A supplier of hospital equipment wants a robot for bedside reception and telepresence in its catalogue. It drives itself to a bed or a desk, shows a remote doctor or a form on a tilting 14 inch touch screen, talks and listens, and moves on. It carries no load and has no working arms.

Wards are narrow and busy. The robot must turn round between a bed and a wall, cross door sills and ramps, and keep off people and stairs. Patients see it sitting up in bed, nurses standing. Staff must be able to stop it at once by hand and to push it away when its battery is flat. Its skin is wiped down daily. The hospital's own technicians service it with ordinary tools.

It charges unattended at docks that the supplier already sells. These have two sprung pads, 60 mm apart and 101 mm above the floor, and give 29.4 V at 3 A.

| Need | Target or limit |
|---|---|
| Volume | 1,500 a year |
| Footprint | 600 x 600 mm at most |
| Height, so that staff see over it | 1,550 mm at most |
| Gap in which it turns right round | 700 mm |
| Mass, for a lift by two people | 50 kg at most |
| Eye heights that the screen faces squarely from 0.8 m | 1.1 to 1.7 m |
| Touch anywhere on the glass | 10 N, screen stays put |
| Speed | 1.2 m/s |
| Stop from full speed by the stop control | within 0.5 m |
| Door sills, both ways | 8 mm |
| Ramps | 1 in 12 |
| Running time | 10 h |
| Recharge | within 6 h |
| Storage and transport | -20 to 60 °C |

---

## What the ward asks for in numbers

I allow 33 kg at first. The parts add up to about 38 kg, or 370 N, so I size with that. The centre of mass is estimated 372 mm up and 10 mm behind the axle.

- Touch: 10 N at the top of the glass, 1.36 m up, tips the robot with 14 N m.
- Ramp: 370 N x 0.083 = 31 N.
- Screen: its centre stands about 1.24 m up, so eyes at 1.1 and 1.7 m ask for tilts of -10 and +30 degrees.

## Turning in a 700 mm gap

| Layout | Result |
|---|---|
| Drive wheels 196 mm ahead of the middle, castors behind | The tail sweeps 196 + 267 = 463 mm, a 926 mm circle: too wide |
| Drive wheels in the middle, a castor at each end | The corners sweep 289 mm, a 578 mm circle: chosen |

The base is a rounded square, 535 x 525 mm. The robot pans with its wheels, so the neck needs no second axis.

Each wheel is a 140 mm hub motor without gears, which staff can push once its windings are open. It gives 4 N m rated, and the pair pushes with 2 x 4 / 0.07 = 114 N. At 1.2 m/s it turns at 164 rpm; the motor reaches 270.

## Keeping the tyres down and the column upright

At a ramp's foot or crest the middle of the base shifts by 196 mm x tan 2.4° = 8 mm against the floor. Something must be sprung.

- **Sprung castors** that give 12 mm under 100 N have 8 N/mm. A 10 N touch would then move the screen by about 30 mm.
- **Sprung drive wheels** leave the castors rigid. I take these.

Two swing arms and a cross beam form one frame, pinned 160 mm ahead of the axle, with 12 mm of travel each way. Two springs of about 55 N and the frame's own weight load the tyres with about 165 N.

Driving forward presses the trailing arms down; braking or reversing unloads them. At a friction of 0.7 the grip in a stop is 0.7 x (165 - 94 x 53/160) = 94 N. That pitches the robot with 94 N x 0.372 m = 35 N m; the rear castor lifts at 100 N x 0.392 m = 39 N m. The battery sits behind the axle to hold that castor down.

Eight skids stand 15 mm above the floor. Those in the corners touch at a lean of 7 to 8 degrees (15 mm over 124 mm in front and 110 mm behind).

## One tilt axis instead of a lift

A telescopic column would bring the screen to each eye height, but needs a second drive and guides. Tilting from -15 to +40 degrees covers the same eyes from a fixed height.

The gear motor gives 1.5 N m, which a 2 to 1 belt raises to about 2.8 N m at the shaft. A tension spring balances the head, and a friction washer adds 0.28 N m. The shaft is hollow, so the head's cable passes through it.

The lower edge of the head comes within about 6 mm of the dish below when it bows, where a finger could be. The motor's current is therefore limited to half its rating that way, which gives about 1.4 N m. This also limits what holds the screen against a touch: at the top edge, 10 N x 0.156 m = 1.56 N m, less friction, leaves 1.28 N m.

## A column with room inside

Two aluminium rails, 60 x 12 mm, stand 100 mm apart on the deck, with cables between them. Under a touch they bend by 10 N x 1070³ / (3 x 69,000 x 432,000) = 0.14 mm. One central tube would push the boards and speakers outward at the waist, which is only 200 mm deep. Bent steel channels tie the rails and carry the torso's board, speakers and covers.

## Stopping, seeing and charging

Two latching buttons, on the back and on the front of the torso, are wired in series. Either cuts the wheel drive, and relays short the motors' windings to brake them. One on the back alone would be out of a patient's reach. The front one sits 0.9 m up, just below the depth camera's view. A cam switch beside the fuses opens the leads that short the windings, for pushing by hand; while it stands at free, the robot cannot drive.

A lidar looks out through a slot in the base and a rear pane, and a depth camera looks down from the chest. A ranger watches the floor about 0.48 m ahead of the front castor's swivel. Without its echo, and in reverse, speed is held to 0.25 m/s and four cliff sensors take over.

The dock's 29.4 V suits seven lithium cells in series: 25.2 V x 12.1 Ah = 305 Wh, against a mean draw of 28 W.

## Pieces and how they are made

At 1,500 a year the covers justify moulds. Thermoformed covers would lack the bosses, ribs and wells that hold them here.

| Pieces | Material | Process | What it asks of the shape |
|---|---|---|---|
| Covers | PC-ABS; skirt ABS | injection moulding, most painted | walls mostly 2.5 to 3.5 mm, draft, filleted ribs, 0.6 mm seams |
| Lenses, windows | PC | injection moulding | flanges or faces for bonding |
| Chassis, deck | mild steel S235, 4 mm | laser, tapped, powder coat | flat, all holes one way |
| Brackets, channels | mild steel S235, 2 to 3 mm | laser and bend, zinc | inside radius equal to thickness |
| Yoke, head frame | aluminium 5052-H32 | laser | flat |
| Rails, swing arms, cross beam | aluminium 6061-T6 | sawn bar, drilled | stock sections |
| Axle clamps, neck cheeks, head ears | aluminium 6061-T6 | milling | few setups |
| Round posts | aluminium 6061-T6 | turned bar, tapped | one diameter |
| Tilt shaft | steel C45 | turned, ground | seats for two 6901 bearings |
| Skids, spring seats | acetal (POM) | turning | round |

Bought: hub motors, castors, gear motor, belt, battery, wheel driver, lidar, cameras, display, computer module, speakers and switches.

## Cables, assembly and service

Supply runs up one rail and data up the other. Leads to the back panel, wheel covers and head part at latching plugs. The chest panel draws 60 mm out on its leads, and the contacts pull off its stop button.

The chassis gets its castors, drive frame and battery first. The deck follows with rails and boards, then band, skirt, channels, neck, torso covers and head. Bumper, rear cover and wheel covers close the base.

Fuses change from outside. Four screws free the rear cover, and with its strap off the battery lifts out.

## Check against the brief

| Target | Verdict |
|---|---|
| 1,500 a year | processes suit it; not costed |
| Footprint | met, 535 x 525 mm |
| Height | met, about 1,377 mm at the worst tilt, with the film tab on |
| Turning gap | met, 578 mm |
| Mass | met by estimate, 38 kg; to be weighed |
| Eye heights | met, 1.0 to 1.9 m |
| 10 N touch | to be tested; thin at the top edge, about 1.28 of 1.4 N m; if it slips, the wave spring must press harder |
| 1.2 m/s | met forward, while the ranger sees floor |
| Stop in 0.5 m | estimated 0.42 m on the level, to be tested; down a ramp missed, 38 x 1.2² / (2 x (94 - 31)) = 0.43 m plus 0.10 m until the relays close, so the drive program must slow there |
| 8 mm sill | forward met, 97 N needed of 114; backward from rest missed, about 130 N needed of 94, so the drive program turns the robot on the spot and takes each sill forward, into a room and out |
| Ramp 1 in 12 | climbing met, about 1.3 of 4 N m a wheel with rolling drag; standing still on it missed, for want of a holding brake |
| 10 h | 10.9 h on a new pack without the brakes' draw, but under 10 h once 9 % is lost or they draw 2.5 W: a larger pack has to be worked out, and tested with them and as it ages |
| Recharge | 12.1 Ah / 3 A = 4 h plus the taper if asleep, to be tested; awake, 28 W takes 1.1 A and 12.1 / 1.9 = 6.4 h misses, so screen and computer must go off at the dock |
| -20 to 60 °C | glass gap not shown: the cold uses 0.4 of 0.5 mm, and the tolerances of bezel and glass have to be worked out; tape, battery and display to be tested |
| Wiping, people and stairs | to be tested |
| Dock pads | met, contacts 60 mm apart and 101 mm up |
| Push with a flat battery | wheels freed by hand; force to be measured |
| Ordinary tools | met for covers, fuses and battery: hex keys, screwdrivers |

Weak spots:

- There is no holding brake. Stopped on a ramp, the robot creeps at an estimated 0.1 m/s, so it must park on the level. Before release each drive wheel must get a spring-applied brake, with a hand release for a flat battery. Each has to hold at least 31 N x 0.07 m / 2 = 1.1 N m; its room beside the hub motor and the way from the release to both wheels have to be worked out.
- The gap under the bowing head does close on a finger, with limited force. This stays open: the neck must rise about 19 mm, for the 25 mm that ISO 13854 gives a finger.
- The height of the front stop button has to be tried from a bed.

The model does not yet have the wheel brakes with their hand release, the larger battery pack or the higher neck.

design.py (build123d, millimetres) builds the pieces and their assembly, and ends with product, the parts list, where each made piece names the folder of its shop programs. Its other words: bodies: what moves as one, the first standing still; joins: how the copies of a body hold; joints: a tree, each at 0 in the pose drawn; stops: copies that meet at the end of a range; couples: gears, screws, belts and cables; rolls: how it runs on the floor; springs: their two ends; cables: drawn only; order: each copy with the way it comes from, and how far; show: about six seconds of the product at work; along: threaded on before the wire is fixed; yearly: how many are made in a year; spec: the ratings, loads, sizes and flows of such a product; drives: what moves each axis. Part 1 of 5:

FILE: design.py
"""Bedside reception and telepresence robot: differential drive, covered column, tilting 14 inch screen.

The robot faces -x; the origin lies on the floor between the drive wheels.
"""
import math
from functools import cache

from build123d import *


# ---------------------------------------------------------------- covers
WALL, THIN, SKIRT_WALL = 3, 2.5, 3.5  # large mouldings, small ones, the skirt
FILLET, RIB_FILLET, BEVEL_FILLET = 1.3, 0.7, 3  # inside corners between walls, at the roots of ribs, and behind a bevel
SEAM, BOND, DRAFT = 0.6, 0.1, 1  # gap between covers, line of adhesive, draft in degrees
NOTCH_LEAN = 3  # degrees, on the flanks of a notch, where the halves of its mould shut on each other
BOSS_D, PILOT_D, PILOT_DEEP = 7, 2.8, 29  # for 3.5 mm tapping screws
SMALL_BOSS_D, SMALL_PILOT_D = 5, 1.95  # for 2.2 mm tapping screws
CLEAR = {2.2: 2.6, 2.5: 2.9, 3: 3.4, 3.5: 3.9, 4: 4.5, 5: 5.5, 6: 6.6}  # clearance holes
WIDE_CLEAR = 5.2  # for the M4 screws of band and visor, whose shrinkage moves far holes by up to 1 mm

# Plans of the outer surface: height, front, rear, half width, fullness (2 is an ellipse).
BASE_ROWS = [(0, -269, 269, 259, 2.6), (300, -252, 252, 246, 2.6)]
BODY_ROWS = [(285, -244, 244, 238, 2.6), (305, -241, 241, 235, 2.6), (330, -231, 230, 223, 2.6), (370, -205, 203, 195, 2.6),
             (430, -173, 168, 166, 2.6), (520, -139, 132, 138, 2.6), (620, -115, 107, 121, 2.6), (720, -103, 96, 115, 2.6),
             (770, -101, 95, 117, 2.6), (830, -102, 98, 123, 2.5), (930, -109, 111, 137, 2.3), (1030, -124, 131, 152, 2.05),
             (1110, -140, 149, 164, 2)]

RIM_Z, BUMPER_Z = 20, 27  # lower edges of wheel covers and bumper
RIM_RISE = [(170, RIM_Z), (280, BUMPER_Z + 1)]  # the rim rises at the back, to clear the foot of a 5 degree ramp
WELL_D, WELL_DEEP = 10.4, 2.6  # the wheel covers' screws are sunk, so that a cover slides out under the band
SLOT_Z0, SLOT_Z1 = 178, 200  # lidar slot
COVER_TOP, COVER_PROUD = 205, 4  # wheel covers
BAND_TOP = 297
LEDGE = 40  # width of the hidden flanges that the base covers hang by
GUSSET_HIGH, GUSSET_DEEP, GUSSET_T = 56, 26, (0.9, 2)  # ribs from the wall to that flange, thick at the foot and at the top
SPIGOT_HIGH, SPIGOT_IN = 5, 2.5  # a rib on band and visor locates the skirt's rim, and keeps wet out: its height, and the depth of its inner side
STUMP_D = 5.2  # on band, visor and skirt the sprue leaves a stump, trimmed level with the rib beside it
REAR_HALF = 110  # half width of the rear cover
REAR_POST_AT, REAR_POST, REAR_SCREWS_Z, REAR_RIB_X = (200, 96), (25, 12, 92), (115, 165), 251  # it is screwed from behind to two posts, with a rib from screw to screw
REAR_VIEW = (98, 183, 197)  # half width, foot and top of the pane that the lidar looks back through
# A flat on the back of the band carries the battery's isolator, the brake release, three fuses and the docking camera
SERVICE_X, SERVICE_Z, SERVICE_FOOT, SWITCH_Y, FUSE_PITCH, FUSE_DROP = 248, 252, 226, 60, 22, 14
CAM_BARREL, CAM_PEG, CAM_PEG_R, FUSE_BARREL, SERVICE_PLAY = 22, 3, 14, 12, 0.3  # their threads, the peg that clocks a switch, and the room in their holes
# Under the visor the band has a ribbed sill, whose bosses are screwed to posts of the visor: its width and rear end, the posts' depth and the bosses' height
SILL_WIDE, SILL_X, SILL_POST_IN, SILL_BOSS_HIGH = 15, -160, 11, 17
SILL_POST_ANGLES, SILL_RIB_ANGLES = (132, 152, 171, 189, 208, 228), (135, 149, 161, 174, 186, 199, 211, 225)
# Side views (x, z, corner radius) of the seams on the base.
COVER_EDGE = [(-105, 0), (-103, 56, 12), (-28, 162, 20), (-14, 215)]
CHIN_EDGE = [(-300, 63), (-163, 63, 14), (-143, 34, 10), (-141, 10)]
BEAD_WIDE, BEAD_PROUD = 7, 1.5  # the bevelled bead along that seam
CHIN_SIDE = [(-300, 0), (-128, 0), (-140, 100), (-300, 100)]
BAND_EDGE = [(-300, SLOT_Z1), (-106, SLOT_Z1, 8), (-84, SLOT_Z0 + SEAM), (-24.5, SLOT_Z0 + SEAM), (-17.4, COVER_TOP + SEAM), (300, COVER_TOP + SEAM)]
VISOR_EDGE = [(-300, 249), (-150, 249, 12), (-128, 281, 6), (-126, 310)]
LENS_SHAPE = [(-107, 70), (-72, 45, 6), (-42, 88, 4), (-41, 116, 4), (-26, 142, 3), (-24, 185), (-60, 185)]
LENS_AT, LENS_SLANT, LENS_TIP = (-56, 97), 58, 164  # middle and slant of the light board behind it
TAIL_X, TAIL_Y, TAIL_Z0, TAIL_Z1 = 152, 150, 156, 178  # tail lenses, from the flank round the rear corner
LENS_LAP, LENS_FLANGE = 5, 1.3
EYE_ANGLE, EYE_Z, EYE_D = 141, 274, 20  # the two cameras in the visor
EYE_SCOOP, EYE_SUNK = (16, 32), 1.4  # half height and half width of the oval round each
EYE_LONG, EYE_BODY, EYE_PILOT, EYE_HOLES, EYE_FEET = 24, (20, 26, 8), 8, 19, (47, 16)  # each camera is piloted and screwed on a bracket under the deck, whose screws lie so far in and apart
BAND_HOLE_ANGLE, BAND_HOLES_Z, BAND_HOLE_D = 63, (224, 272), 4  # two holes in each rear flank of the band

SKIRT_PROUD = SKIRT_WALL + 0.5  # the skirt laps over the apron
SKIRT_TOP, NOTCH_Z = 711, 680
SKIRT_EDGE = [(-300, SKIRT_TOP), (-45, SKIRT_TOP, 5), (-34, NOTCH_Z, 8), (34, NOTCH_Z, 8), (45, SKIRT_TOP, 5), (300, SKIRT_TOP)]
FACET_HALF, FACET_HIGH, FACET_DEEP = 33, 18, 4  # the bevel under each notch
LIP_X, LIP_HIGH, LIP_T = -45, 3, 2  # from here back the skirt runs in under the torso, and rises behind it as a lip
SEAL_FREE = 0.7  # foam tape between apron and skirt
SHELF_HALF, SHELF_Y, SHELF_SCREWS = 26, 86, [(-15, 97), (15, 97)]  # shelves inside the notches, that the skirt hangs by
# Front views (y, z, corner radius) of one half of each seam on the body.
APRON_OPENING = [(87, 389, 38), (101, 730)]
APRON_EDGE = [(93, 382, 42), (105, 700), (105, 709.5), (30, 752)]
APRON_LAND = [(520, -0.5), (560, 1), (600, 1), (640, 1), (680, 1), (720, 1)]  # height, and width of the land that blunts its hidden edge
APRON_SCOOP, SCOOP_DEEP, SCOOP_TOP = [(66, 412, 28), (74, 640)], 6, 600
CHEST_EDGE = [(78, 743, 30), (94, 965), (94, 1120)]
CHEST_BEVEL, CHEST_SUNK = 10, 1.8
WINDOW_EDGE = [(62, 957, 25), (80, 984, 8), (110, 987)]
BACK_HALF = 66  # half width of the back panel
CREASE = [(-170, 1008), (-122, 1020), (-98, 1031), (-69, 1047), (-40, 1058), (20, 1070), (90, 1079), (170, 1086)]  # shoulder line (x, z)

RECESS_Y = 110  # floor of the recess that each arm lies in
INSET_WALL, INSET_HOLE = 2, 15.8  # its holes centre on the roots of the torso's wells
GATE_LAND = 0.15  # depth of the flat on which the gate of an arm cover or inset trims flush
RECESS = [(-60, 716, 8), (22, 719, 25), (125, 860, 60), (135, 1030, 10), (45, 1040, 100), (-51, 1012, 55)]
ARM_EDGE = [(-74, 762, 14), (-40, 726, 24), (6, 742, 40), (55, 856, 60), (66, 1034, 14), (-30, 999, 28), (-35, 871, 40)]
ARM_RIM, INSET_RIM, INSET_TAPER = 16, 10, 6  # depth of the arm covers; the dark inset behind them narrows toward the torso
ELBOW = [(-90, 868), (18, 872, 60), (90, 846)]
ARM_Y, ARM_X, ARM_CROWN, ARM_BEVEL = 163, -8, 150, 7  # crest of the arm, its place, radius of its face
ELBOW_Z, WRIST_LEAN, FOREARM_PROUD, ELBOW_BEVEL = 871, 9, 1.5, (3.5, 1.4)
ARM_SCREWS = {False: [(8, 900, 139), (16, 985, 139)], True: [(-24, 770, 126), (4, 838, 135)]}  # x, z, y of their seats

# The collar: the sloping plane of the dish's rim. Shoulder, dish, light panel and neck are drawn on it.
COLLAR_Z, COLLAR_SLOPE = 1087, 21
COLLAR = Location((0, 0, COLLAR_Z), (0, -COLLAR_SLOPE, 0))
DISH_FRONT, DISH_REAR, DISH_HALF, DISH_LAND, DISH_DEEP = 70, 122, 99, 4, 6
GROOVE_IN, GROOVE_WIDE, GROOVE_DEEP, GROOVE_X = 8, 1.2, 0.8, 35  # a groove inside the dish's rear rim
REBATE_WIDE, REBATE_T, DISH_SEAL = 4.2, 2, (3, 1.5, 1)  # the ledge under the dish's edge; the foam tape on it: wide, free, squeezed
LIGHT_EDGE = [(-150, 94), (-110, 94), (-86, 106, 15), (-38, 80)]  # the light panel's side, seen from above the collar
BARS, BAR_WIDE, BAR_STEP = 21, 4.4, 4.1  # blue light bars, and the angle from one to the next
BAR_DOTS, DOT_WEB = (2.6, 3.6), 1.4  # each bar runs out in two dots
GUIDE_PLAY = 0.25  # round each bar and dot of the light guide, so that all go into the panel at once
ARC_X, ARC_Z, ARC_R, ARC_WIDE, ARC_STEP = 5, -24, 120, 16, 4.65  # the board with an LED under each bar: centre, face, radius, width, angle between LEDs

# The head, drawn about its tilt axis with the screen upright.
NECK_X, NECK_Z = 97, 80  # tilt axis, on the collar
NECK_R, NECK_HALF, NECK_FRONT, NECK_ROUND = 27, 55, 63, 7
PIVOT = (COLLAR * Pos(NECK_X, 0, NECK_Z)).position
TILT, TILT_DOWN, TILT_UP = 20, -15, 40
HEAD = Location(PIVOT, (0, TILT, 0))
HEAD_W, HEAD_H, HEAD_R, SCREEN_Z = 336, 234, 22, 39
GLASS_X, SPLIT_X, EDGE_X, BACK_X = -65, -44, -39, -29
GLASS_T, GLASS_RIM = 1.1, 1.5
TAPE_WIDE, TAPE_T, GLASS_PLAY = 4, 0.5, 0.5  # foam tape under the glass and a gap round it let the bezel shrink and grow
REBATE_R = 0.4  # in the corner under the glass
RIDGE, RIDGE_R = 6, 12  # the top rises toward the back, where its corners are tighter
SCREEN_W, SCREEN_H = 309.4, 174
PANEL_W, PANEL_H, PANEL_TOP, PANEL_PLAY = 315.8, 186.1, 3.5, 0.7  # outline of a 14 inch module with its board folded back, its top border, and its room in the bezel
HEAD_CAMERAS = [(69, 12), (45, 6)]  # y and window of the two cameras above the screen
CAMERA_Z = SCREEN_Z + 104
PORT_Z, PORT_HIGH, PORT_X = SCREEN_Z - 16, 17, -60  # service port in the left edge
MIC_X, MIC_LONG, MIC_WIDE, MIC_HIGH = -47, 37, 20, 4  # microphone cap
TAB_Y, TAB_WIDE, TAB_HIGH = -90, 23, 12  # pull tab of the screen's protective film

# ---------------------------------------------------------------- frame and drives
WHEEL_D, WHEEL_W, WHEEL_Y, AXLE_D, AXLE_FLATS = 140, 45, 195, 20, 18
CHASSIS_Z, PLATE_T = WHEEL_D / 2 + AXLE_FLATS / 2, 4
FLOOR = CHASSIS_Z + PLATE_T  # top of the chassis plate
DECK_TOP = BAND_TOP - WALL
DECK_Z = DECK_TOP - PLATE_T
CHASSIS, DECK = (490, 480, 170), (470, 458, 178)  # length, width, corner radius
CLAMP_Y, CLAMP_SIZE, CLAMP_HOLES, CLAMP_PINCH, CLAMP_TAP = 143, (60, 40, 30), (42, 24), 0.3, 22
DECK_POSTS, DECK_POST_D, COVER_POST_D = [(x, y) for x in (-90, 130) for y in (-140, 140)], 20, 10
# Skids beyond each castor and in each corner catch a tip, and pass over a 10 mm sill. Each stands on a lobe of the chassis, which takes a knock off the cover in front of it.
SKIDS, SKID_D, SKID_GAP, LOBE_R = [(i * x, j * y) for x, y in ((237, 61), (171, 190)) for i in (-1, 1) for j in (-1, 1)], 24, 15, 20.5
CASTOR_X, CASTOR_D, CASTOR_W, CASTOR_TRAIL, CASTOR_PLATE, CASTOR_HOLES = 196, 60, 54, 22, 42, 32
# Both castors are rigid on the chassis. The hub motors lie on two swing arms, which a cross beam ties into one sprung frame.
SWING_WIDE, SWING_HIGH, SWING_NOSE, BEAM_T = 40, 16, 12, 12
SWING_TOP = (WHEEL_D - AXLE_FLATS) / 2
BEAM_Z, CLAMP_TOP = SWING_TOP - SWING_HIGH - BEAM_T, SWING_TOP + CLAMP_PINCH + CLAMP_SIZE[2]
PIN_X, PIN_Z, PIN_D, STOP_PIN_ARM = -160, SWING_TOP - SWING_HIGH / 2, 8, 50
SWING_RANGE = 4.3  # 12 mm up and down at the wheels; the foot or crest of a 5 degree ramp takes 8.5
SWING_PINS = [(p.X, p.Z) for at in ((0, 0, 0), (STOP_PIN_ARM, 0, -(SWING_HIGH + PIN_D) / 2))
              for p in [(Location((PIN_X, 0, PIN_Z), (0, SWING_RANGE, 0)) * Pos(at)).position]]  # the pivot, and the pin that a hanging arm rests on
BRACKET_T, BRACKET_HALF, BRACKET_X1, BRACKET_Z = 3, SWING_WIDE / 2 + 1.3, -100, 26
BRIDGE_HALF, BRIDGE_TOP, BRIDGE_FOOT = 38, 152, 64
# 1.5 N/mm and 55 N each: with the frame's weight the wheels carry 165 N. That climbs a 10 mm sill, and in a hard stop the tyres slip before the rear castor lifts.
SPRING_D, SPRING_WIRE, SPRING_COILS, SPRING_FREE, SEAT_T = 30, 2.2, 7.5, 91, 2
SPRING_LONG = BRIDGE_TOP - BRACKET_T - CLAMP_TOP - 2 * SEAT_T
CLIFFS = [(x, s * y) for x, y in ((-212, 124), (226, 103)) for s in (-1, 1)]  # four sensors look down through the chassis, beyond each castor
CLIFF_SIZE, CLIFF_HOLES, CLIFF_FLANGE = (12, 26, 12), 38, 1.5
# A fifth looks ahead through the visor, and meets the floor 490 mm before the front castor: the corner of its bracket, its pitch and its place down the bracket's leg.
RANGER_X, RANGER_PITCH, RANGER_DROP, RANGER_FEET, RANGER_VIEW = -240, 32, 16, [(-206, -14), (-206, 14)], (14, 255, 267)
LIGHT_SOCKET = (110, 180)  # on the chassis, for the leads of a wheel cover
SHEET_T = 2  # brackets and channels
BATTERY, BATTERY_X, STRAP_WIDE, STRAP_FOOT = (90, 160, 80), 120, 40, 106  # behind the axle, where it holds the rear castor down and leaves by the rear cover
LIDAR_X, LIDAR_Z, LIDAR_HOLES, STAND_HALF, STAND_FOOT = -168, 158, 44, 44, 68
LINER_T, LINER_DEPTHS = 1, (9, 58)  # the black floor of the lidar slot
DOCK_X, DOCK_SIZE, DOCK_Y, DOCK_Z, CONTACT_D = 228, (14, 100, 34), 30, FLOOR + 18, 16
DRIVER_X, DRIVER_SIZE, DRIVER_HOLES = 105, (97, 150, 31), (60, 142)
RAIL_WIDE, RAIL_T, RAIL_Y, RAIL_FOOT_X, RAIL_SCREW_X = 60, 12, 56, 20, 18
RAIL_OUT = RAIL_Y + RAIL_T / 2
WEB_X, CHANNEL_Z0, CHANNEL_Z1, CHANNEL_SCREWS_Z = 70, 745, 1008, (775, 975)  # the two chest channels
APRON_WEB_X, APRON_Z0, APRON_Z1, APRON_SCREWS_Z = 102, 505, 615, (520, 600)
WAIST_SCREW_Z = 650
PANEL_SCREW_Y, CHEST_SCREWS_Z, BACK_SCREWS_Z = 42, (780, 890), (757, 985)
LUG_Y, LUGS_Z, LUG_HIGH = 50, (805, 950), 22
WOOFER, TWEETER = (66, 53, 61, 33), (40, 32, 37, 18)  # frame, holes, cut-out, depth
FLOOR_WOOFER, WOOFERS_Z = (-66, 0), (790, 865)  # one sounds down at the floor, two through the back panel
TWEETER_Y, TWEETER_Z, SPEAKER_FLANGE, BOX_DEEP = 21.5, 921, 1.5, 38
DEPTH_SIZE, DEPTH_HOLES, DEPTH_PITCH = (25, 90, 25), 45, 40  # pitched down, its 58 degrees take in the floor from 0.2 m ahead of the bumper to 5 m
DEPTH_FOOT_Z, DEPTH_BEND_Z, DEPTH_RISE, DEPTH_HALF, DEPTH_VIEW = 961, 990, 17.5, 42, (56, 960, 1009)  # its bracket; half width, foot and top of its opening in the chest panel
SOCKET, SOCKET_EARS, SOCKET_HOLES, PLUG_GRIP = (16, 10, 18), (34, 2), 26, 8  # the leads of the back panel, the head and each wheel cover part at a latching plug
BACK_SOCKET, HEAD_SOCKET = (33, 958), (-89, 0)
STOP_Z, KEY_Z, SWITCH_HOLE = 962, 1012, 16.2
FRONT_STOP_Z, FRONT_STOP_SEAT = 896, 28  # the front stop button stays below the depth camera's view; width of its sunk seat
YOKE_Z, YOKE_T = -31, 6  # the plate on top of the column, under the collar
YOKE_TOP = YOKE_Z + YOKE_T
RAIL_TOP_SCREWS = [(x, y) for x in (-28, 2) for y in (-RAIL_Y, RAIL_Y)]
SHOULDER_SCREWS = [(x, s * y) for x, y in ((-18, 120), (42, 116)) for s in (-1, 1)]
DISH_SCREWS = [(x, s * y) for x, y in ((-33, 73), (46, 74)) for s in (-1, 1)]
LIGHT_SCREWS = [(-79, 0), (-55, -84), (-55, 84)]
CHEEK_Y, CHEEK_T, CHEEK_R, CHEEK_SCREW = 18, 10, 20, 12
CHEEK_OUT = CHEEK_Y + CHEEK_T
BEARING = (12, 24, 6)  # 6901
SHAFT_HALF, SHAFT_BORE, SHAFT_COLLAR, SHAFT_FLAT = 76, 7, 15, 5.2
STOP_R, STOP_PIN_D, FINGER_D, FINGER_Y, OVERRUN = 20, 5, 5, 14.5, 2
STOP_ANGLE = (TILT_UP - TILT_DOWN) / 2 + OVERRUN + math.degrees(math.asin((STOP_PIN_D + FINGER_D) / 2 / STOP_R))
FINGER_TURN = (TILT_UP + TILT_DOWN) / 2 + COLLAR_SLOPE  # the finger hangs down the neck at mid travel
# The balance spring pulls down on a pin behind the shaft: 0.88 N m at the lowest tilt and 0.2 at the highest, as the head's weight does.
ANCHOR_D, ANCHOR_LONG, ANCHOR_NECK, ANCHOR_END = 4, 25, 2.8, 2.5  # necked pins; the neck lies that far from the end
BALANCE_ARM, BALANCE_Y, BALANCE_FOOT = 16, 5.5, (15, -66)
BALANCE_D, BALANCE_WIRE, BALANCE_COILS, BALANCE_STRETCH = 9, 1.4, 27.25, 9.5  # 3.3 N/mm; wound just open, so without initial tension; the quarter turn crosses its loops
SHROUD_SCREWS_Z, READER_Z, READER_HOLES = (28, 48), 59, 16
BELT_PITCH, BELT_WIDE, BELT_TEETH, MOTOR_TEETH, SHAFT_TEETH, PULLEY_Y = 3, 9, 125, 20, 40, 29
BELT_SPAN = 142.2  # between the axes, for that belt
MOTOR_X, MOTOR_Y, MOTOR_HOLES, MOTOR_SCREW_HOLE, MOTOR_BOSS, MOUNT_T, MOTOR_PLATE_T = 77, 24, 28, 3.2, 22, 2.5, 3
MOTOR_Z = NECK_Z - math.sqrt(BELT_SPAN ** 2 - (NECK_X - MOTOR_X) ** 2)
MOUNT_SCREWS = [(31, 44), (51, 44)]
FRAME_X, FRAME_T, FRAME_W, FRAME_H = -53, 2.5, 304, 218
FRAME_BACK = FRAME_X + FRAME_T
FRAME_SCREWS = [(y, SCREEN_Z + z) for y in (-135, 0, 135) for z in (-102, 102)]
SHELL_SCREWS = [(y, SCREEN_Z + z) for y in (-118, 118) for z in (-70, 70)]
ANTENNA, ANTENNA_X, ANTENNA_Y, ANTENNA_CLEAR = (10, 44), -50, 68, 20  # three antennas lie on the bezel's walls; the frame is cut back so far round each
EAR_Y, EAR_T, EAR_HALF, EAR_SCREW, BAR_T = 67, 14, 17, 11, 6
CAP_Y0, CAP_Y1, CAP_R = 56, 100, 25
CLIPS_X, CLIPS_Z, CLIP_BASE, CLIP_BORE = (12, -12), (440, 570, 700), 20, 6.4  # cable clips on the rails
CLINCH = {3: (4.2, 6.3, 1.5), 4: (5.4, 7.9, 2)}  # self-clinching nuts: hole, body, height
BOARD_T, BOARD_CORNER, STANDOFF, CLINCH_POST = 1.6, 3, 6, 8
POWER_BOARD, MOTION_BOARD, TORSO_BOARD, MAIN_BOARD = (120, 140), (130, 70), (96, 112), (84, 130)
BOARD_INSET, LIGHT_BOARD, LIGHT_HOLES, MIC_BOARD = 5, (56, 14), [(-24, 0), (24, 0)], (15, 31)


# ================================================================ outer surfaces
def along(rows, at):
    """The row at a given first value, on a smooth curve through the given rows."""
    k = max(0, min(len(rows) - 2, sum(r[0] <= at for r in rows) - 1))
    a, b, before, after = rows[k], rows[k + 1], rows[max(k - 1, 0)], rows[min(k + 2, len(rows) - 1)]
    h = b[0] - a[0]
    t = (at - a[0]) / h

    def rate(p, q, r, i):
        if p is q or q is r:
            return (r[i] - p[i]) / (r[0] - p[0])
        return ((q[i] - p[i]) / (q[0] - p[0]) * (r[0] - q[0]) + (r[i] - q[i]) / (r[0] - q[0]) * (q[0] - p[0])) / (r[0] - p[0])

    return [(1 + 2 * t) * (1 - t) ** 2 * a[i] + t * (1 - t) ** 2 * h * rate(before, a, b, i) + t * t * (3 - 2 * t) * b[i]
            + t * t * (t - 1) * h * rate(a, b, after, i) for i in range(1, len(a))]


def plan(rows, z, depth=0):
    """Front, rear, half width and fullness at height z, a wall of that depth inside the surface."""
    here, above = along(rows, z), along(rows, z + 1)
    inward = [depth * math.hypot(1, b - a) for a, b in zip(here, above)]
    return here[0] + inward[0], here[1] - inward[1], here[2] - inward[2], here[3]


def on_plan(size, angle):
    """The point of a plan at an angle from its rear."""
    front, rear, half, n = size
    c, s = math.cos(math.radians(angle)), math.sin(math.radians(angle))
    r = (abs(c) ** n + abs(s) ** n) ** (-1 / n)
    return (front + rear) / 2 + (rear - front) / 2 * r * c, half * r * s


def front_of(rows, y, z, depth=0, end=-1):
    """x of the front (or, with end=1, rear) surface at y and z."""
    front, rear, half, n = plan(rows, z, depth)
    return (front + rear) / 2 + end * (rear - front) / 2 * (1 - abs(y / half) ** n) ** (1 / n)


def loop(points):
    """A smooth closed curve through points, in two halves."""
    ring, half = [Vector(p) for p in points], len(points) // 2
    at = lambda k: ring[k % len(ring)]
    way = lambda k: (at(k - 2) - at(k + 2)) / 12 + (at(k + 1) - at(k - 1)) * (2 / 3)
    return Wire([Edge.make_spline([at(k + j) for j in range(half + 1)], [way(k), way(k + half)], parameters=list(range(half + 1)), scale=False) for k in (0, half)])


def section(size, z):
    return loop([(*on_plan(size, a), z) for a in range(0, 360, 15)])


@cache
def skin(z0, z1, depth, scoop=False):
    """The body between two heights, that depth under its surface. With scoop, its front sinks in toward the apron's chin."""
    count, sections = round((z1 - z0) / 28), []
    for k in range(count + 1):
        z = z0 + (z1 - z0) * k / count
        front, *rest = plan(BODY_ROWS, z, depth)
        sunk = SCOOP_DEEP * (SCOOP_TOP - z) / (SCOOP_TOP - APRON_SCOOP[0][1]) if scoop else 0
        sections.append(section((front + sunk, *rest), z))
    return Solid.make_loft(sections)


@cache
def drum(*profile):
    """The base's plan swept along a profile of (depth, z)."""
    return Solid.make_loft([section(plan(BASE_ROWS, z, depth), z) for depth, z in profile], ruled=True)


def outline_edges(points, grow=0):
    """Lines and arcs through corners (u, v) or (u, v, radius), grown outward."""
    corners = [Vector(p[0], p[1]) for p in points]
    turn = math.copysign(1, sum(a.cross(b).Z for a, b in zip(corners, corners[1:] + corners[:1])))
    ends, edges = [], []
    for k, p in enumerate(points):
        a, b = (corners[k] - corners[k - 1]).normalized(), (corners[(k + 1) % len(points)] - corners[k]).normalized()
        left, right = Vector(a.Y, -a.X) * turn, Vector(b.Y, -b.X) * turn
        corner = corners[k] + (left + right) * (grow / (1 + left.dot(right)))
        if len(p) < 3:
            ends.append((corner, corner))
            continue
        radius, half = max(p[2] + grow * turn * math.copysign(1, a.cross(b).Z), 0.5), math.acos(a.dot(b)) / 2
        ends.append((corner - a * radius * math.tan(half), corner + b * radius * math.tan(half), corner + (b - a).normalized() * radius * (1 / math.cos(half) - 1)))
    for k, end in enumerate(ends):
        if len(end) == 3:
            edges.append(Edge.make_three_point_arc(end[0], end[2], end[1]))
        edges.append(Edge.make_line(end[1], ends[(k + 1) % len(ends)][0]))
    return edges


def outline(points, grow=0):
    return Face(Wire(outline_edges(points, grow)))


def both_sides(half):
    return [*half, *[(-p[0], *p[1:]) for p in reversed(half)]]


def across(axis, at):
    """The plane of a side view (x, z), front view (y, z) or plan (x, y) at that place on its axis."""
    return {"x": Plane.YZ.offset(at), "y": Plane.XZ.offset(-at), "z": Plane.XY.offset(at)}[axis]


def prism(axis, points, start, end, grow=0, taper=0):
    """An outline drawn along an axis, narrowing by taper degrees toward its end."""
    first = across(axis, start) * outline(points, grow)
    if not taper:
        return Solid.extrude(first, across(axis, end).origin - across(axis, start).origin)
    last = across(axis, end) * outline(points, grow - abs(end - start) * math.tan(math.radians(taper)))
    return Solid.make_loft([first.outer_wire(), last.outer_wire()], ruled=True)


def rectangle(u0, u1, v0, v1, r=None):
    return [(u, v, r) if r else (u, v) for u, v in ((u0, v0), (u1, v0), (u1, v1), (u0, v1))]


def block(x0, x1, y0, y1, z0, z1):
    return prism("z", rectangle(x0, x1, y0, y1), z0, z1)


def rod(axis, at, start, end, d, taper=0):
    """A round boss or hole along an axis, d across at its start and widening by taper degrees."""
    plane = across(axis, start)
    plane = Plane(plane.from_local_coords(at), z_dir=across(axis, end).origin - plane.origin)
    length = abs(end - start)
    if taper:
        return Solid.make_cone(d / 2, d / 2 + length * math.tan(math.radians(taper)), length, plane)
    return Solid.make_cylinder(d / 2, length, plane)


def pilot(axis, at, start, end, d=PILOT_D):
    """A cored hole for a tapping screw, with the draft of its pin."""
    return rod(axis, at, start, start + max(-PILOT_DEEP, min(PILOT_DEEP, end - start)), d, -0.6)


def laid(axis, points, rims):
    """A solid whose wall passes through an outline at each (grow, place): place is a number on the axis, or a function of the outline's point."""
    def rim(grow, place):
        spot = lambda p: across(axis, place(p.X, p.Y) if callable(place) else place).from_local_coords((p.X, p.Y))
        return Wire([Edge.make_spline([spot(e.position_at(k / 8)) for k in range(9)], parameters=list(range(9))) for e in outline_edges(points, grow)])

    return Solid.make_loft([rim(*r) for r in rims], ruled=True)


def bent(axis, path, t, start, end):
    """Sheet of thickness t along a middle line; each bend has an inside radius of t."""
    line, sides = [Vector(p) for p in path], ([], [])
    for k, p in enumerate(line):
        a = (p - line[k - 1] if k else line[1] - p).normalized()
        b = (line[k + 1] - p).normalized() if k + 1 < len(line) else a
        turn, across_line = round(a.cross(b).normalized().Z) if 0 < k < len(line) - 1 else 0, Vector(-a.Y - b.Y, a.X + b.X) / (1 + a.dot(b))
        for side, way in zip(sides, (1, -1)):
            q = p + across_line * (way * t / 2)
            side.append((q.X, q.Y, t if turn == way else 2 * t) if turn else (q.X, q.Y))
    return prism(axis, sides[0] + sides[1][::-1], start, end)


def hat(half, top, foot, base, t):
    """The middle line of a hat section: inside half width, top, half width over the feet, and what it stands on."""
    side = [(foot, base + t / 2), (half + t / 2, base + t / 2), (half + t / 2, top - t / 2)]
    return [*side, *[(-u, v) for u, v in reversed(side)]]


def grid(du, dv, u=0, v=0):
    return [(u + i * du / 2, v + j * dv / 2) for i in (-1, 1) for j in (-1, 1)]


def holes(axis, spots, start, end, d):
    return [rod(axis, at, start, end, d) for at in spots]


def creases(solid):
    """The edges at which two faces meet at an angle."""
    normals = {}
    for face in solid.faces():
        for edge in face.edges():
            normals.setdefault(edge, []).append(face.normal_at(edge @ 0.5))
    return [edge for edge, pair in normals.items() if pair[0].get_angle(pair[-1]) > 20]


def rounded(solid, radius, where):
    """A solid with a fillet on each crease whose middle lies where asked."""
    with BuildPart() as part:
        add(solid)
        fillet([edge for edge in creases(part.part) if where(edge.center())], radius)
    return part.part


def blended(solid, tools, radius=FILLET):
    """The room inside a cover less its ribs and wells, with a fillet at their roots."""
    with BuildPart() as part:
        add(solid)
        add(tools, mode=Mode.SUBTRACT)
        fillet(part.edges(Select.NEW), radius)
    return part.part


def mirrored(piece):
    with BuildPart() as other:
        add(piece.mirror(Plane.XZ))
    return other.part


# ================================================================ base covers
def round_base(z, depth, angles):
    """Points at that depth inside the base's surface, at angles from the rear."""
    return [tuple(round(v) for v in on_plan(plan(BASE_ROWS, z, depth), a)) for a in angles]


BUMPER_POSTS = round_base(SLOT_Z0, 30, (115, 158, 202, 245))
REAR_POSTS = [(REAR_POST_AT[0], s * REAR_POST_AT[1]) for s in (-1, 1)]
REAR_SCREWS, REAR_SEAT_X = [(y, z) for x, y in REAR_POSTS for z in REAR_SCREWS_Z], REAR_POST_AT[0] + REAR_POST[0] / 2
COVER_POSTS = round_base(COVER_TOP, 20, (-87, -62, -34))  # on the left
BAND_SCREWS = round_base(BAND_TOP, 30, (-105, -60, -20, 20, 60, 105))
VISOR_SCREWS = round_base(BAND_TOP, 30, (128, 165, 195, 232))
SILL_Z = VISOR_EDGE[0][1]
SILL_SCREWS, SILL_JOINT = round_base(SILL_Z, SILL_POST_IN, SILL_POST_ANGLES), SILL_Z + SILL_BOSS_HIGH


def behind(edge, grow=0):
    """All that lies behind a seam that rises on the flank."""
    return prism("y", [(edge[0][0], -50), *edge, (400, edge[-1][1]), (400, -50)], -300, 300, grow)


def ahead(edge, grow=0):
    """All that lies ahead of a seam that comes from the front and turns up or down."""
    return prism("y", [*edge, (edge[0][0], edge[-1][1])], -300, 300, grow)


def under_band(grow=0):
    return prism("y", [*BAND_EDGE, (300, 100), (-300, 100)], -300, 300, grow)


def rear_zone(grow=0):
    return prism("x", [(-REAR_HALF + 3, -20), (REAR_HALF - 3, -20), (REAR_HALF + 3, 230), (-REAR_HALF - 3, 230)], 100, 320, grow)


def bevelled(depth, z0, top, bevel, proud=0):
    """A base cover's form: the flank, a bevel (wide, high), and a flat top."""
    wide, high = bevel
    return drum((depth - proud, z0 - depth), (depth - proud, top - high - depth * 0.4), (wide + depth * 0.4 - proud, top - depth))


def bumper_form(depth):
    return bevelled(depth, BUMPER_Z, SLOT_Z0, (7, 7))


def wheel_cover_form(depth):
    return bevelled(depth, RIM_Z, COVER_TOP, (11, 15), COVER_PROUD)


def band_form(depth):
    return bevelled(depth, SLOT_Z0 - 10, BAND_TOP, (4, 6))


def chin_form(depth):
    return drum((WALL + BOND + depth, RIM_Z + 4 - depth), (WALL + BOND + depth, CHASSIS_Z - 2 + depth))


def flange_holes(top, screws, ledge=LEDGE, d=CLEAR[4]):
    """The opening inside a cover's top flange, and its screw holes."""
    opening = Solid.extrude(Face(section(plan(BASE_ROWS, top, ledge), top - 10)), (0, 0, 12))
    return [opening, *(rod("z", at, top - 7, top + 1, d) for at in screws)]


def lens_zone(grow=0):
    return prism("y", LENS_SHAPE, -300, -200, grow)


def tail_zone(grow=0):
    return prism("x", rectangle(-300, -TAIL_Y, TAIL_Z0, TAIL_Z1), 300, TAIL_X - grow, grow + 2, 0.8)


def on_base(angle, z):
    """A place on the base's surface: x points up, and z out of it."""
    size = plan(BASE_ROWS, z)
    (x, y), (xa, ya), (xb, yb) = (on_plan(size, angle + step) for step in (0, -1, 1))
    return Location(Plane((x, y, z), x_dir=(0, 0, 1), z_dir=(yb - ya, xa - xb, 0)))


def eye_place(side, sunk=EYE_SUNK):
    """A visor camera, on the floor of its scoop."""
    return on_base(side * EYE_ANGLE, EYE_Z) * Pos(0, 0, -sunk)


def eye_scoop(side):
    high, wide = EYE_SCOOP
    ovals = [Wire(Edge.make_ellipse(wide + 1.4 * z, high + 1.2 * z, Plane((0, 0, z), x_dir=(0, 1, 0), z_dir=(0, 0, 1)))) for z in (1, -7)]
    return (eye_place(side, 0) * Solid.make_loft(ovals, ruled=True)).cut(band_form(EYE_SUNK))


def gussets(top, angles, proud=0, high=GUSSET_HIGH, reach=GUSSET_DEEP):
    def level(z, deep, t):
        return (across("x", z) * outline(rectangle(-t / 2, t / 2, proud - deep, proud + WALL))).outer_wire()

    rib = Solid.make_loft([level(-high, -1, GUSSET_T[0]), level(0, reach, GUSSET_T[1])], ruled=True)
    return [on_base(angle, top - WALL / 2) * rib for angle in angles]


@cache
def spigot():
    top = BAND_TOP + SPIGOT_HIGH
    bore = Solid.make_loft([section(plan(BODY_ROWS, top, SPIGOT_IN + draft), z) for z, draft in ((BAND_TOP - 2, 0.2), (top + 1, 0))], ruled=True)
    return (skirt_form(SKIRT_WALL + SEAM) & block(-300, 300, -300, 300, BAND_TOP - 1, top)).cut(bore)


def stump(at, high):
    return rod("z", at[:2], at[2], at[2] - high, STUMP_D, DRAFT)


BAND_SPRUES = [(*at, BAND_TOP + SPIGOT_HIGH) for at in round_base(BAND_TOP, 30, (-80, 112))]  # their flows meet on the sill beside the nose, and beside the service flat
VISOR_SPRUE = (*round_base(BAND_TOP, 22, [180])[0], BAND_TOP + SPIGOT_HIGH)
BUMPER_SPRUE, SPRUE_RELIEF = (*round_base(SLOT_Z0, 32, [180])[0], SLOT_Z0), 9  # its scar stands free in a hole of the slot's liner
BAND_HOLES = [on_base(s * BAND_HOLE_ANGLE, z) for s in (-1, 1) for z in BAND_HOLES_Z]
SERVICE = Location((SERVICE_X, 0, SERVICE_Z), (0, -DRAFT, 0)) * Location(Plane((0, 0, 0), x_dir=(0, 0, 1), z_dir=(1, 0, 0)))  # x points up, and z out of the flat
CAM_SWITCHES = [SERVICE * Pos(0, s * SWITCH_Y, 0) for s in (1, -1)]  # isolator, brake release
FUSES = [SERVICE * Pos(-FUSE_DROP, s * FUSE_PITCH, 0) for s in (1, 0, -1)]  # wheels, column, charger
EYES = [eye_place(-1), eye_place(1), Location(Plane((SERVICE_X - 1, 0, EYE_Z), x_dir=(0, 0, 1), z_dir=(1, 0, 0)))]
SERVICE_HOLES = [(EYES[2], EYE_D), *((place, CAM_BARREL + 0.5) for place in CAM_SWITCHES), *((place * Pos(CAM_PEG_R, 0, 0), CAM_PEG + SERVICE_PLAY) for place in CAM_SWITCHES),
                 *((place, FUSE_BARREL + SERVICE_PLAY) for place in FUSES)]
SIDE_LIGHT = Location((LENS_AT[0], -244.5, LENS_AT[1])) * Rot(0, -LENS_SLANT, 0) * Rot(90, 0, 0)  # face of a light board, z toward its lens
TAIL_LIGHT = Rot(0, 0, 45) * Location((0, -264, (TAIL_Z0 + TAIL_Z1) / 2)) * Rot(90, 0, 0)


def light_bosses(place, form, spots=LIGHT_HOLES):
    """Two bosses from a light board's face into its lens, and their holes."""
    return ([(place * rod("z", at, 0, 40, SMALL_BOSS_D, 0.6)) & form for at in spots], [place * pilot("z", at, -1, 7, SMALL_PILOT_D) for at in spots])


def bumper_room():
    room = rounded(bumper_form(WALL), BEVEL_FILLET, lambda p: p.Z > BUMPER_Z)
    return blended(room, gussets(SLOT_Z0, (128, 143, 170, 190, 217, 232)), RIB_FILLET)


@cache
def make_bumper():
    seam = CHIN_EDGE[0][1]
    bead = drum((-BEAD_PROUD, BUMPER_Z), (-BEAD_PROUD, seam + 1.5), (0.5, seam + BEAD_WIDE - 0.5)) & ahead(CHIN_EDGE, BEAD_WIDE)
    with BuildPart() as bumper:
        add([bumper_form(0), bead])
        add([behind(COVER_EDGE, SEAM), ahead(CHIN_EDGE)], mode=Mode.SUBTRACT)
        add(bumper_room(), mode=Mode.SUBTRACT)
        add(flange_holes(SLOT_Z0, BUMPER_POSTS), mode=Mode.SUBTRACT)
    return bumper.part


@cache
def make_chin():
    with BuildPart() as chin:  # bonded behind the bumper's lower edge
        add(chin_form(0))
        add(prism("y", CHIN_SIDE, -300, 300), mode=Mode.INTERSECT)
        add(chin_form(THIN), mode=Mode.SUBTRACT)
    return chin.part


def under_rim(grow=0):
    return prism("y", [(-300, RIM_Z), *RIM_RISE, (400, RIM_RISE[-1][1]), (400, -50), (-300, -50)], -400, 400, grow)


def cover_wells(depth):
    return [rod("z", at, COVER_TOP - WELL_DEEP - depth, COVER_TOP + 1, WELL_D + 1.4 * depth, DRAFT) for at in COVER_POSTS]


def wheel_cover_room():
    room = rounded(wheel_cover_form(WALL), BEVEL_FILLET, lambda p: p.Z > RIM_Z)
    return blended(room, gussets(COVER_TOP, (-79, -70), COVER_PROUD) + cover_wells(WALL), RIB_FILLET)


@cache
def make_left_wheel_cover():
    with BuildPart() as cover:
        add(wheel_cover_form(0))
        add(behind(COVER_EDGE) & block(-200, 400, -300, -100, 0, 300), mode=Mode.INTERSECT)
        add([rear_zone(SEAM), wheel_cover_room()], mode=Mode.SUBTRACT)
        add([lens_zone(), tail_zone(), under_rim(), *cover_wells(0)], mode=Mode.SUBTRACT)
        add(flange_holes(COVER_TOP, COVER_POSTS, LEDGE - 10), mode=Mode.SUBTRACT)
    return cover.part


def make_right_wheel_cover():
    return mirrored(make_left_wheel_cover())


def lens(window, lap, light):
    """A lens that fills a window of the wheel cover, with a flange behind the wall and bosses for its light board."""
    bosses, pilots = light_bosses(light, wheel_cover_form(WALL + BOND + LENS_FLANGE / 2))
    with BuildPart() as part:
        add(wheel_cover_form(0.3) & lap)
        add(lap.cut(window).cut(wheel_cover_form(WALL + BOND)), mode=Mode.SUBTRACT)
        add(wheel_cover_form(WALL + BOND + LENS_FLANGE), mode=Mode.SUBTRACT)
        add(bosses)
        add(pilots, mode=Mode.SUBTRACT)
    return part.part


@cache
def make_left_side_lens():
    drafted = [prism("y", edge, -240, -270, -0.1, 1) for edge in ([*COVER_EDGE, (0, 215), (0, 0)], rectangle(-200, 10, 0, LENS_TIP))]
    return lens(lens_zone(-0.2) & drafted[0] & drafted[1], lens_zone(LENS_LAP) & behind(COVER_EDGE), SIDE_LIGHT)


def make_right_side_lens():
    return mirrored(make_left_side_lens())


def tail_plug(grow):
    """The tail lens seen square on, which is how it leaves its mould."""
    half = (TAIL_Z1 - TAIL_Z0) / 2 - 0.3
    return TAIL_LIGHT * prism("z", rectangle(-51 - grow, 55 + grow, -half - grow, half + grow), -30, 60)


@cache
def make_left_tail_lens():
    with BuildPart() as part:
        add(TAIL_LIGHT.inverse() * lens(tail_plug(0), tail_plug(LENS_LAP + 2), TAIL_LIGHT))
    return part.part


def make_right_tail_lens():
    return mirrored(make_left_tail_lens())


def rear_wall(depth):
    return drum((depth, 0), (depth, SILL_Z))


def rear_wells(depth):
    return [rod("x", at, REAR_SEAT_X + WALL - depth, 280, WELL_D + 1.6 * depth, DRAFT) for at in REAR_SCREWS]


@cache
def rear_form(depth):
    """The back of the base, with wells for the rear cover's screws."""
    return rear_wall(depth).cut(*rear_wells(depth))


def rear_view(grow=0):
    return prism("x", rectangle(-REAR_VIEW[0], *REAR_VIEW, 4), 230, 280, grow)


@cache
def make_rear_cover():
    y = REAR_POST_AT[1] - WELL_D / 2 - 1.5
    ribs = [prism("x", rectangle(-y, y, z - 0.9, z + 0.9), 265, REAR_RIB_X, 0, 0.6) for z in REAR_SCREWS_Z]
    with BuildPart() as cover:
        add(rear_form(0))
        add(rear_zone() & block(100, 320, -150, 150, BUMPER_Z, COVER_TOP), mode=Mode.INTERSECT)
        add(blended(rear_wall(WALL), ribs + rear_wells(WALL), RIB_FILLET), mode=Mode.SUBTRACT)
        add([rear_view(), *holes("x", REAR_SCREWS, REAR_SEAT_X - 1, REAR_SEAT_X + WALL + 1, CLEAR[4])], mode=Mode.SUBTRACT)
        add([rod("x", (s * DOCK_Y, DOCK_Z), 245, 280, CONTACT_D + 2) for s in (-1, 1)], mode=Mode.SUBTRACT)  # for the charging contacts
    return cover.part


@cache
def make_rear_window():
    with BuildPart() as window:  # bonded by a flange behind the wall
        add(rear_wall(0.3) & rear_view(LENS_LAP))
        add(rear_view(LENS_LAP + 1).cut(rear_view(-0.2)).cut(rear_wall(WALL + BOND)), mode=Mode.SUBTRACT)
        add(rear_wall(WALL + BOND + LENS_FLANGE), mode=Mode.SUBTRACT)
        add(rear_wall(THIN) & rear_view(-2), mode=Mode.SUBTRACT)
    return window.part


def service_flat(depth):
    foot = SERVICE_FOOT - SERVICE_Z - depth * 0.4
    return SERVICE * prism("y", [(foot, -depth, FILLET + depth), (60, -depth), (60, 20), (foot - 20 - depth, 20)], -150, 150)


@cache
def band_shape(depth):
    """The band's form, with the service flat."""
    return band_form(depth).cut(service_flat(depth))


@cache
def band_room():
    sill = block(-300, SILL_X, -300, 300, SILL_Z - WALL, SILL_Z + 1).cut(*flange_holes(SILL_Z, [], SILL_WIDE))
    ribs = gussets(SILL_Z, SILL_RIB_ANGLES, high=SILL_Z - SLOT_Z1, reach=SILL_WIDE - 1)
    room = blended(rounded(band_form(WALL), BEVEL_FILLET, lambda p: p.Z > SILL_Z), service_flat(WALL))
    return blended(room, [sill, *ribs], RIB_FILLET)


@cache
def make_band(drilled=True):
    with BuildPart() as band:
        add(band_shape(0))
        add(spigot())
        fillet(band.edges(Select.NEW), RIB_FILLET)
        add([stump(at, SPIGOT_HIGH + 1) for at in BAND_SPRUES])
        add([under_band(), ahead(VISOR_EDGE)], mode=Mode.SUBTRACT)
        add(band_room(), mode=Mode.SUBTRACT)
        add([rod("z", at, SILL_JOINT, SILL_Z - 1, BOSS_D, 0.6) for at in SILL_SCREWS])
        add(flange_holes(BAND_TOP, BAND_SCREWS, d=WIDE_CLEAR) + [rod("z", at, SILL_JOINT + 1, SILL_Z - WALL - 1, CLEAR[3.5], 0.6) for at in SILL_SCREWS], mode=Mode.SUBTRACT)
        if drilled:
            add([place * rod("z", (0, 0), -8, 2, BAND_HOLE_D) for place in BAND_HOLES], mode=Mode.SUBTRACT)
            add([place * rod("z", (0, 0), -8, 2, d) for place, d in SERVICE_HOLES], mode=Mode.SUBTRACT)
    return band.part


def ranger_view():
    return prism("x", rectangle(-RANGER_VIEW[0], *RANGER_VIEW, 4), -245, -300, 0, -DRAFT)


def sill_posts():
    """The visor's posts, each tied to its wall by a rib."""
    rib = prism("x", rectangle(-1.1, 1.1, 0, SILL_POST_IN), BAND_TOP - SILL_Z, SILL_BOSS_HIGH + 1, 0, 0.5)
    ribs = [Location((*at, SILL_Z), on_base(angle, SILL_Z).orientation) * rib for at, angle in zip(SILL_SCREWS, SILL_POST_ANGLES)]
    return [rod("z", at, SILL_JOINT, BAND_TOP, BOSS_D, 0.6).fuse(tie) & band_form(WALL / 2) for at, tie in zip(SILL_SCREWS, ribs)]


@cache
def make_visor(drilled=True):
    with BuildPart() as visor:
        add([band_form(0), spigot(), stump(VISOR_SPRUE, SPIGOT_HIGH + 1)])
        add(ahead(VISOR_EDGE, -SEAM), mode=Mode.INTERSECT)
        add([band_form(WALL), eye_scoop(-1), eye_scoop(1), ranger_view()], mode=Mode.SUBTRACT)
        add(sill_posts())
        add(flange_holes(BAND_TOP, VISOR_SCREWS, d=WIDE_CLEAR) + [pilot("z", at, SILL_JOINT - 0.5, BAND_TOP) for at in SILL_SCREWS], mode=Mode.SUBTRACT)
        if drilled:
            add([eye_place(s) * rod("z", (0, 0), -10, 10, EYE_D) for s in (-1, 1)], mode=Mode.SUBTRACT)
    return visor.part


# ================================================================ skirt and torso
def skirt_form(depth):
    return skin(BAND_TOP - 7, SKIRT_TOP + 9, depth - SKIRT_PROUD)


def above_skirt(grow=0):
    return prism("y", [*SKIRT_EDGE, (300, 760), (-300, 760)], -300, 300, grow)


def apron_opening(grow=0):
    return prism("x", both_sides(APRON_OPENING), -300, -20, grow)

def notch_facet(depth):
    foot, top = NOTCH_Z + 2 - FACET_HIGH, NOTCH_Z + 2
    slope = Solid.make_loft([section(plan(BODY_ROWS, z, depth - SKIRT_PROUD - 0.6 + sunk), z) for z, sunk in ((foot - 1, 0), (top + 1, FACET_DEEP))], ruled=True)
    return prism("y", [(2 - FACET_HALF - depth, foot), (FACET_HALF - 2 + depth, foot), (FACET_HALF + depth, top), (-FACET_HALF - depth, top)], -150, 150).cut(slope)


def ledge_zone(grow=0):
    """The skirt's top, behind the apron."""
    return (above_skirt(WALL - grow) & block(-75, 150, -150, 150, 600, 750)).cut(block(-100, LIP_X - 1, -APRON_EDGE[1][0] - 1, APRON_EDGE[1][0] + 1, 590, 760))


SKIRT_SPRUE = (round(front_of(BODY_ROWS, 0, SKIRT_TOP, WALL + SEAM + STUMP_D * 0.7, end=1), 1), 0, SKIRT_TOP + LIP_HIGH)


@cache
def make_skirt():
    top = SKIRT_TOP + LIP_HIGH
    throat = Solid.make_loft([section(plan(BODY_ROWS, top, WALL + SEAM + LIP_T + draft), z) for z, draft in ((NOTCH_Z - 6, 0.7), (top + 1, 0))], ruled=True)
    lip = (skin(NOTCH_Z - 20, top + 6, WALL + SEAM) & block(LIP_X, 150, -150, 150, 600, 750)).cut(above_skirt(-LIP_HIGH), throat)
    with BuildPart() as skirt:
        add(skirt_form(0))
        add([above_skirt().cut(lip), apron_opening(), block(-300, 300, -300, 300, 200, BAND_TOP + SEAM)], mode=Mode.SUBTRACT)
        add(notch_facet(0), mode=Mode.SUBTRACT)
        shelves = [block(-SHELF_HALF, SHELF_HALF, s * SHELF_Y, s * 150, NOTCH_Z - WALL, NOTCH_Z + 1) for s in (-1, 1)]
        add(skirt_form(SKIRT_WALL).cut(*shelves).cut(ledge_zone().cut(throat)).cut(notch_facet(SKIRT_WALL)), mode=Mode.SUBTRACT)
        add(stump(SKIRT_SPRUE, LIP_HIGH + WALL))
        add([rod("z", (x, s * y), NOTCH_Z - 4, NOTCH_Z + 1, CLEAR[4]) for x, y in SHELF_SCREWS for s in (-1, 1)], mode=Mode.SUBTRACT)
    return skirt.part


def front_cutter(points, levels):
    """A cutter from the front whose wall passes through an outline at each (grow, depth) under the surface."""
    rims = [(grow, lambda y, z, depth=depth: front_of(BODY_ROWS, y, z, depth)) for grow, depth in levels]
    return laid("x", points, [(levels[0][0], -300), *rims, (levels[-1][0], -20)])


APRON_SPAN = (APRON_OPENING[0][1] - 25, 775)


def scoop_wall(depth):
    return front_cutter(both_sides(APRON_SCOOP), [(9 + depth * 0.4, depth - 2), (-2 + depth * 0.4, depth + SCOOP_DEEP + 1)])


@cache
def apron_form(depth):
    """The front of the body, with the scoop that ends in the apron's chin."""
    return skin(*APRON_SPAN, depth).cut(blended(scoop_wall(depth), skin(*APRON_SPAN, depth, scoop=True)))


def apron_room():
    return blended(skin(*APRON_SPAN, WALL), scoop_wall(WALL).cut(skin(*APRON_SPAN, WALL, scoop=True)), BEVEL_FILLET)


def apron_zone(grow=0):
    return prism("x", both_sides(APRON_EDGE), -300, -20, grow)


def chest_zone(grow=0):
    return prism("x", both_sides(CHEST_EDGE), -300, -20, grow)


@cache
def chest_bevel():
    """The bright bevel round the lower end of the chest panel."""
    return front_cutter(both_sides([CHEST_EDGE[0], (72, 850)]), [(CHEST_BEVEL + 3, -0.5), (-3, CHEST_SUNK + 0.5)])


def front_bosses(web, heights, depth):
    """Bosses from a web of the column to a front cover, and their pilot holes."""
    spots = [(s * PANEL_SCREW_Y, z) for s in (-1, 1) for z in heights]
    return ([rod("x", at, -web, -200, BOSS_D, 0.6) for at in spots],
            [pilot("x", at, 1 - web, front_of(BODY_ROWS, *at, depth + 1)) for at in spots])


def apron_lands():
    """On each flank the apron's wall runs out thin under the skirt; these cut it back square."""
    (y0, z0, _), (y1, z1) = APRON_EDGE[:2]
    edge = [(front_of(BODY_ROWS, y0 + (y1 - y0) * (z - z0) / (z1 - z0) - land, z, WALL), z) for z, land in APRON_LAND]
    return [prism("y", [*edge, (0, edge[-1][1]), (0, edge[0][1])], s * y0, s * 120) for s in (-1, 1)]


@cache
def make_apron():
    bosses, pilots = front_bosses(APRON_WEB_X, APRON_SCREWS_Z, WALL + 1.5)
    with BuildPart() as apron:
        add(apron_form(0))
        add(apron_zone(), mode=Mode.INTERSECT)
        add(chest_zone(), mode=Mode.SUBTRACT)
        add(chest_bevel(), mode=Mode.SUBTRACT)
        add(apron_room().cut(*bosses), mode=Mode.SUBTRACT)
        add(pilots + apron_lands(), mode=Mode.SUBTRACT)
    return apron.part


@cache
def make_apron_seal():
    with BuildPart() as seal:  # stuck round the apron's edge; the skirt squeezes it by 30 %
        add(skin(*APRON_SPAN, -SEAL_FREE))
        add(apron_zone(-0.5).cut(apron_opening(0.5), above_skirt(2)), mode=Mode.INTERSECT)
        add(skin(*APRON_SPAN, 0), mode=Mode.SUBTRACT)
    return seal.part


def torso_skin(depth):
    return skin(NOTCH_Z - 20, 1105, depth)


def crease_z(x, y):
    """The shoulder line; it falls a little toward each flank, as draft for the torso shells."""
    return along(CREASE, x)[0] + (150 - abs(y)) * math.tan(math.radians(0.7))


@cache
def above_crease(lift=0):
    def edge(y):
        line = Edge.make_spline([Vector(x, y, crease_z(x, y) + lift) for x in range(-170, 171, 20)], parameters=list(range(18)))
        corners = [line @ 1, Vector(170, y, 1300), Vector(-170, y, 1300), line @ 0]
        return Wire([line, *(Edge.make_line(a, b) for a, b in zip(corners, corners[1:]))])

    return Solid.make_loft([edge(y) for y in (-200, 0, 200)], ruled=True)


@cache
def torso_form(depth, blend=False):
    """The left flank, with the arm's recess and the wells that the arm is screwed through."""
    wells = [rod("y", (x, z), depth - y, -90, 14 - 2 * depth, DRAFT) for seats in ARM_SCREWS.values() for x, z, y in seats]
    recess = rounded(prism("y", RECESS, depth - RECESS_Y, -200, depth - 1, -4), FILLET + depth, lambda p: p.Y > -ARM_Y)
    with BuildPart() as flank:
        add(torso_skin(depth))
        add(recess, mode=Mode.SUBTRACT)
        if blend:
            fillet(flank.edges(Select.NEW), FILLET)
        add(wells)
        fillet(flank.edges(Select.NEW), RIB_FILLET + depth)
    return flank.part


def back_zone(grow=0):
    return prism("x", rectangle(-BACK_HALF, BACK_HALF, 600, 1150), 20, 300, grow)


def below_torso(grow=0):
    return prism("y", [*SKIRT_EDGE, (300, 600), (-300, 600)], -50, -200, grow - 0.3, -0.6)


def lug(end, z):
    """A torso shell's lug to the front (-1) or rear (1) channel."""
    shape = rectangle(end * WEB_X, end * (WEB_X + WALL), z - LUG_HIGH / 2, z + LUG_HIGH / 2)
    return prism("y", shape, 6 - LUG_Y, -150, -0.13, -0.55) & torso_skin(WALL / 2)


@cache
def make_left_torso_shell(drilled=True):
    with BuildPart() as shell:
        add(torso_form(0))
        add([block(-200, 200, -52, 200, 600, 1200), above_crease(-SEAM), below_torso(SEAM), chest_zone(), back_zone(), apron_zone(SEAM)], mode=Mode.SUBTRACT)
        add(chest_bevel(), mode=Mode.SUBTRACT)
        add(torso_form(WALL, blend=True), mode=Mode.SUBTRACT)
        add([lug(end, z) for end in (-1, 1) for z in LUGS_Z])
        add([rod("y", (x, z), -100, -y - 1, CLEAR[3.5]) for seats in ARM_SCREWS.values() for x, z, y in seats], mode=Mode.SUBTRACT)
        if drilled:
            add(holes("x", [(-LUG_Y, z) for z in LUGS_Z], -WEB_X - 5, WEB_X + 5, CLEAR[4]), mode=Mode.SUBTRACT)
    return shell.part


def make_right_torso_shell():
    return mirrored(make_left_torso_shell())


def above_brow(gap):
    """All that lies above the shoulder line as it is seen from the front."""
    def height(y):
        z = CREASE[1][1]
        for _ in range(5):
            z = crease_z(front_of(BODY_ROWS, y, z), y)
        return z - gap

    brow = Edge.make_spline([Vector(-200, y, height(y)) for y in range(-100, 101, 10)])
    corners = [brow @ 1, Vector(-200, 100, 1200), Vector(-200, -100, 1200), brow @ 0]
    return Solid.extrude(Face(Wire([brow, *(Edge.make_line(a, b) for a, b in zip(corners, corners[1:]))])), (190, 0, 0))


FRONT_STOP_X = round(front_of(BODY_ROWS, 0, FRONT_STOP_Z)) + 6


def front_stop_seat(depth):
    """The sunk seat of the front stop button."""
    seat = rod("x", (0, FRONT_STOP_Z), FRONT_STOP_X + depth, -160, FRONT_STOP_SEAT + 1.2 * depth, 25)
    return rounded(seat, FILLET + depth, lambda p: p.X > FRONT_STOP_X - 1)


@cache
def make_chest_panel():
    bosses, pilots = front_bosses(WEB_X, CHEST_SCREWS_Z, CHEST_SUNK + THIN)
    with BuildPart() as panel:
        add(torso_skin(CHEST_SUNK))
        add(chest_zone(-SEAM), mode=Mode.INTERSECT)
        add(above_brow(SEAM + 1), mode=Mode.SUBTRACT)
        add(torso_skin(CHEST_SUNK + THIN).cut(*bosses, front_stop_seat(THIN)), mode=Mode.SUBTRACT)
        add(pilots, mode=Mode.SUBTRACT)
        add(prism("x", rectangle(-DEPTH_VIEW[0], *DEPTH_VIEW, 8), -200, -80), mode=Mode.SUBTRACT)  # the depth camera looks through
        add([front_stop_seat(0), rod("x", (0, FRONT_STOP_Z), -110, -90, SWITCH_HOLE)], mode=Mode.SUBTRACT)
    return panel.part


@cache
def make_sensor_window():
    with BuildPart() as window:
        add(torso_skin(0))
        add(chest_zone(-SEAM) & prism("x", both_sides([*WINDOW_EDGE, (110, 1130)]), -300, -20), mode=Mode.INTERSECT)
        add([above_brow(SEAM), torso_skin(CHEST_SUNK - BOND)], mode=Mode.SUBTRACT)
    return window.part


BACK_SCREWS = [(s * PANEL_SCREW_Y, z) for s in (-1, 1) for z in BACK_SCREWS_Z]
STOP_X, KEY_X = (round(front_of(BODY_ROWS, 0, z, end=1)) - 6 for z in (STOP_Z, KEY_Z))  # seats of stop button and power key


def back_wells(depth):
    """Wells for the back panel's screws, and sunk seats for the two switches."""
    wells = [rod("x", at, WEB_X + WALL - depth, 200, WELL_D + 2 * depth, DRAFT) for at in BACK_SCREWS]
    seats = [rounded(rod("x", (0, z), x - depth, 160, d + 1.2 * depth, 25), FILLET + depth, lambda p: p.X < x + 1) for x, z, d in ((STOP_X, STOP_Z, 40), (KEY_X, KEY_Z, 24))]
    return wells + seats


def back_form(depth):
    return torso_skin(depth).cut(*back_wells(depth))
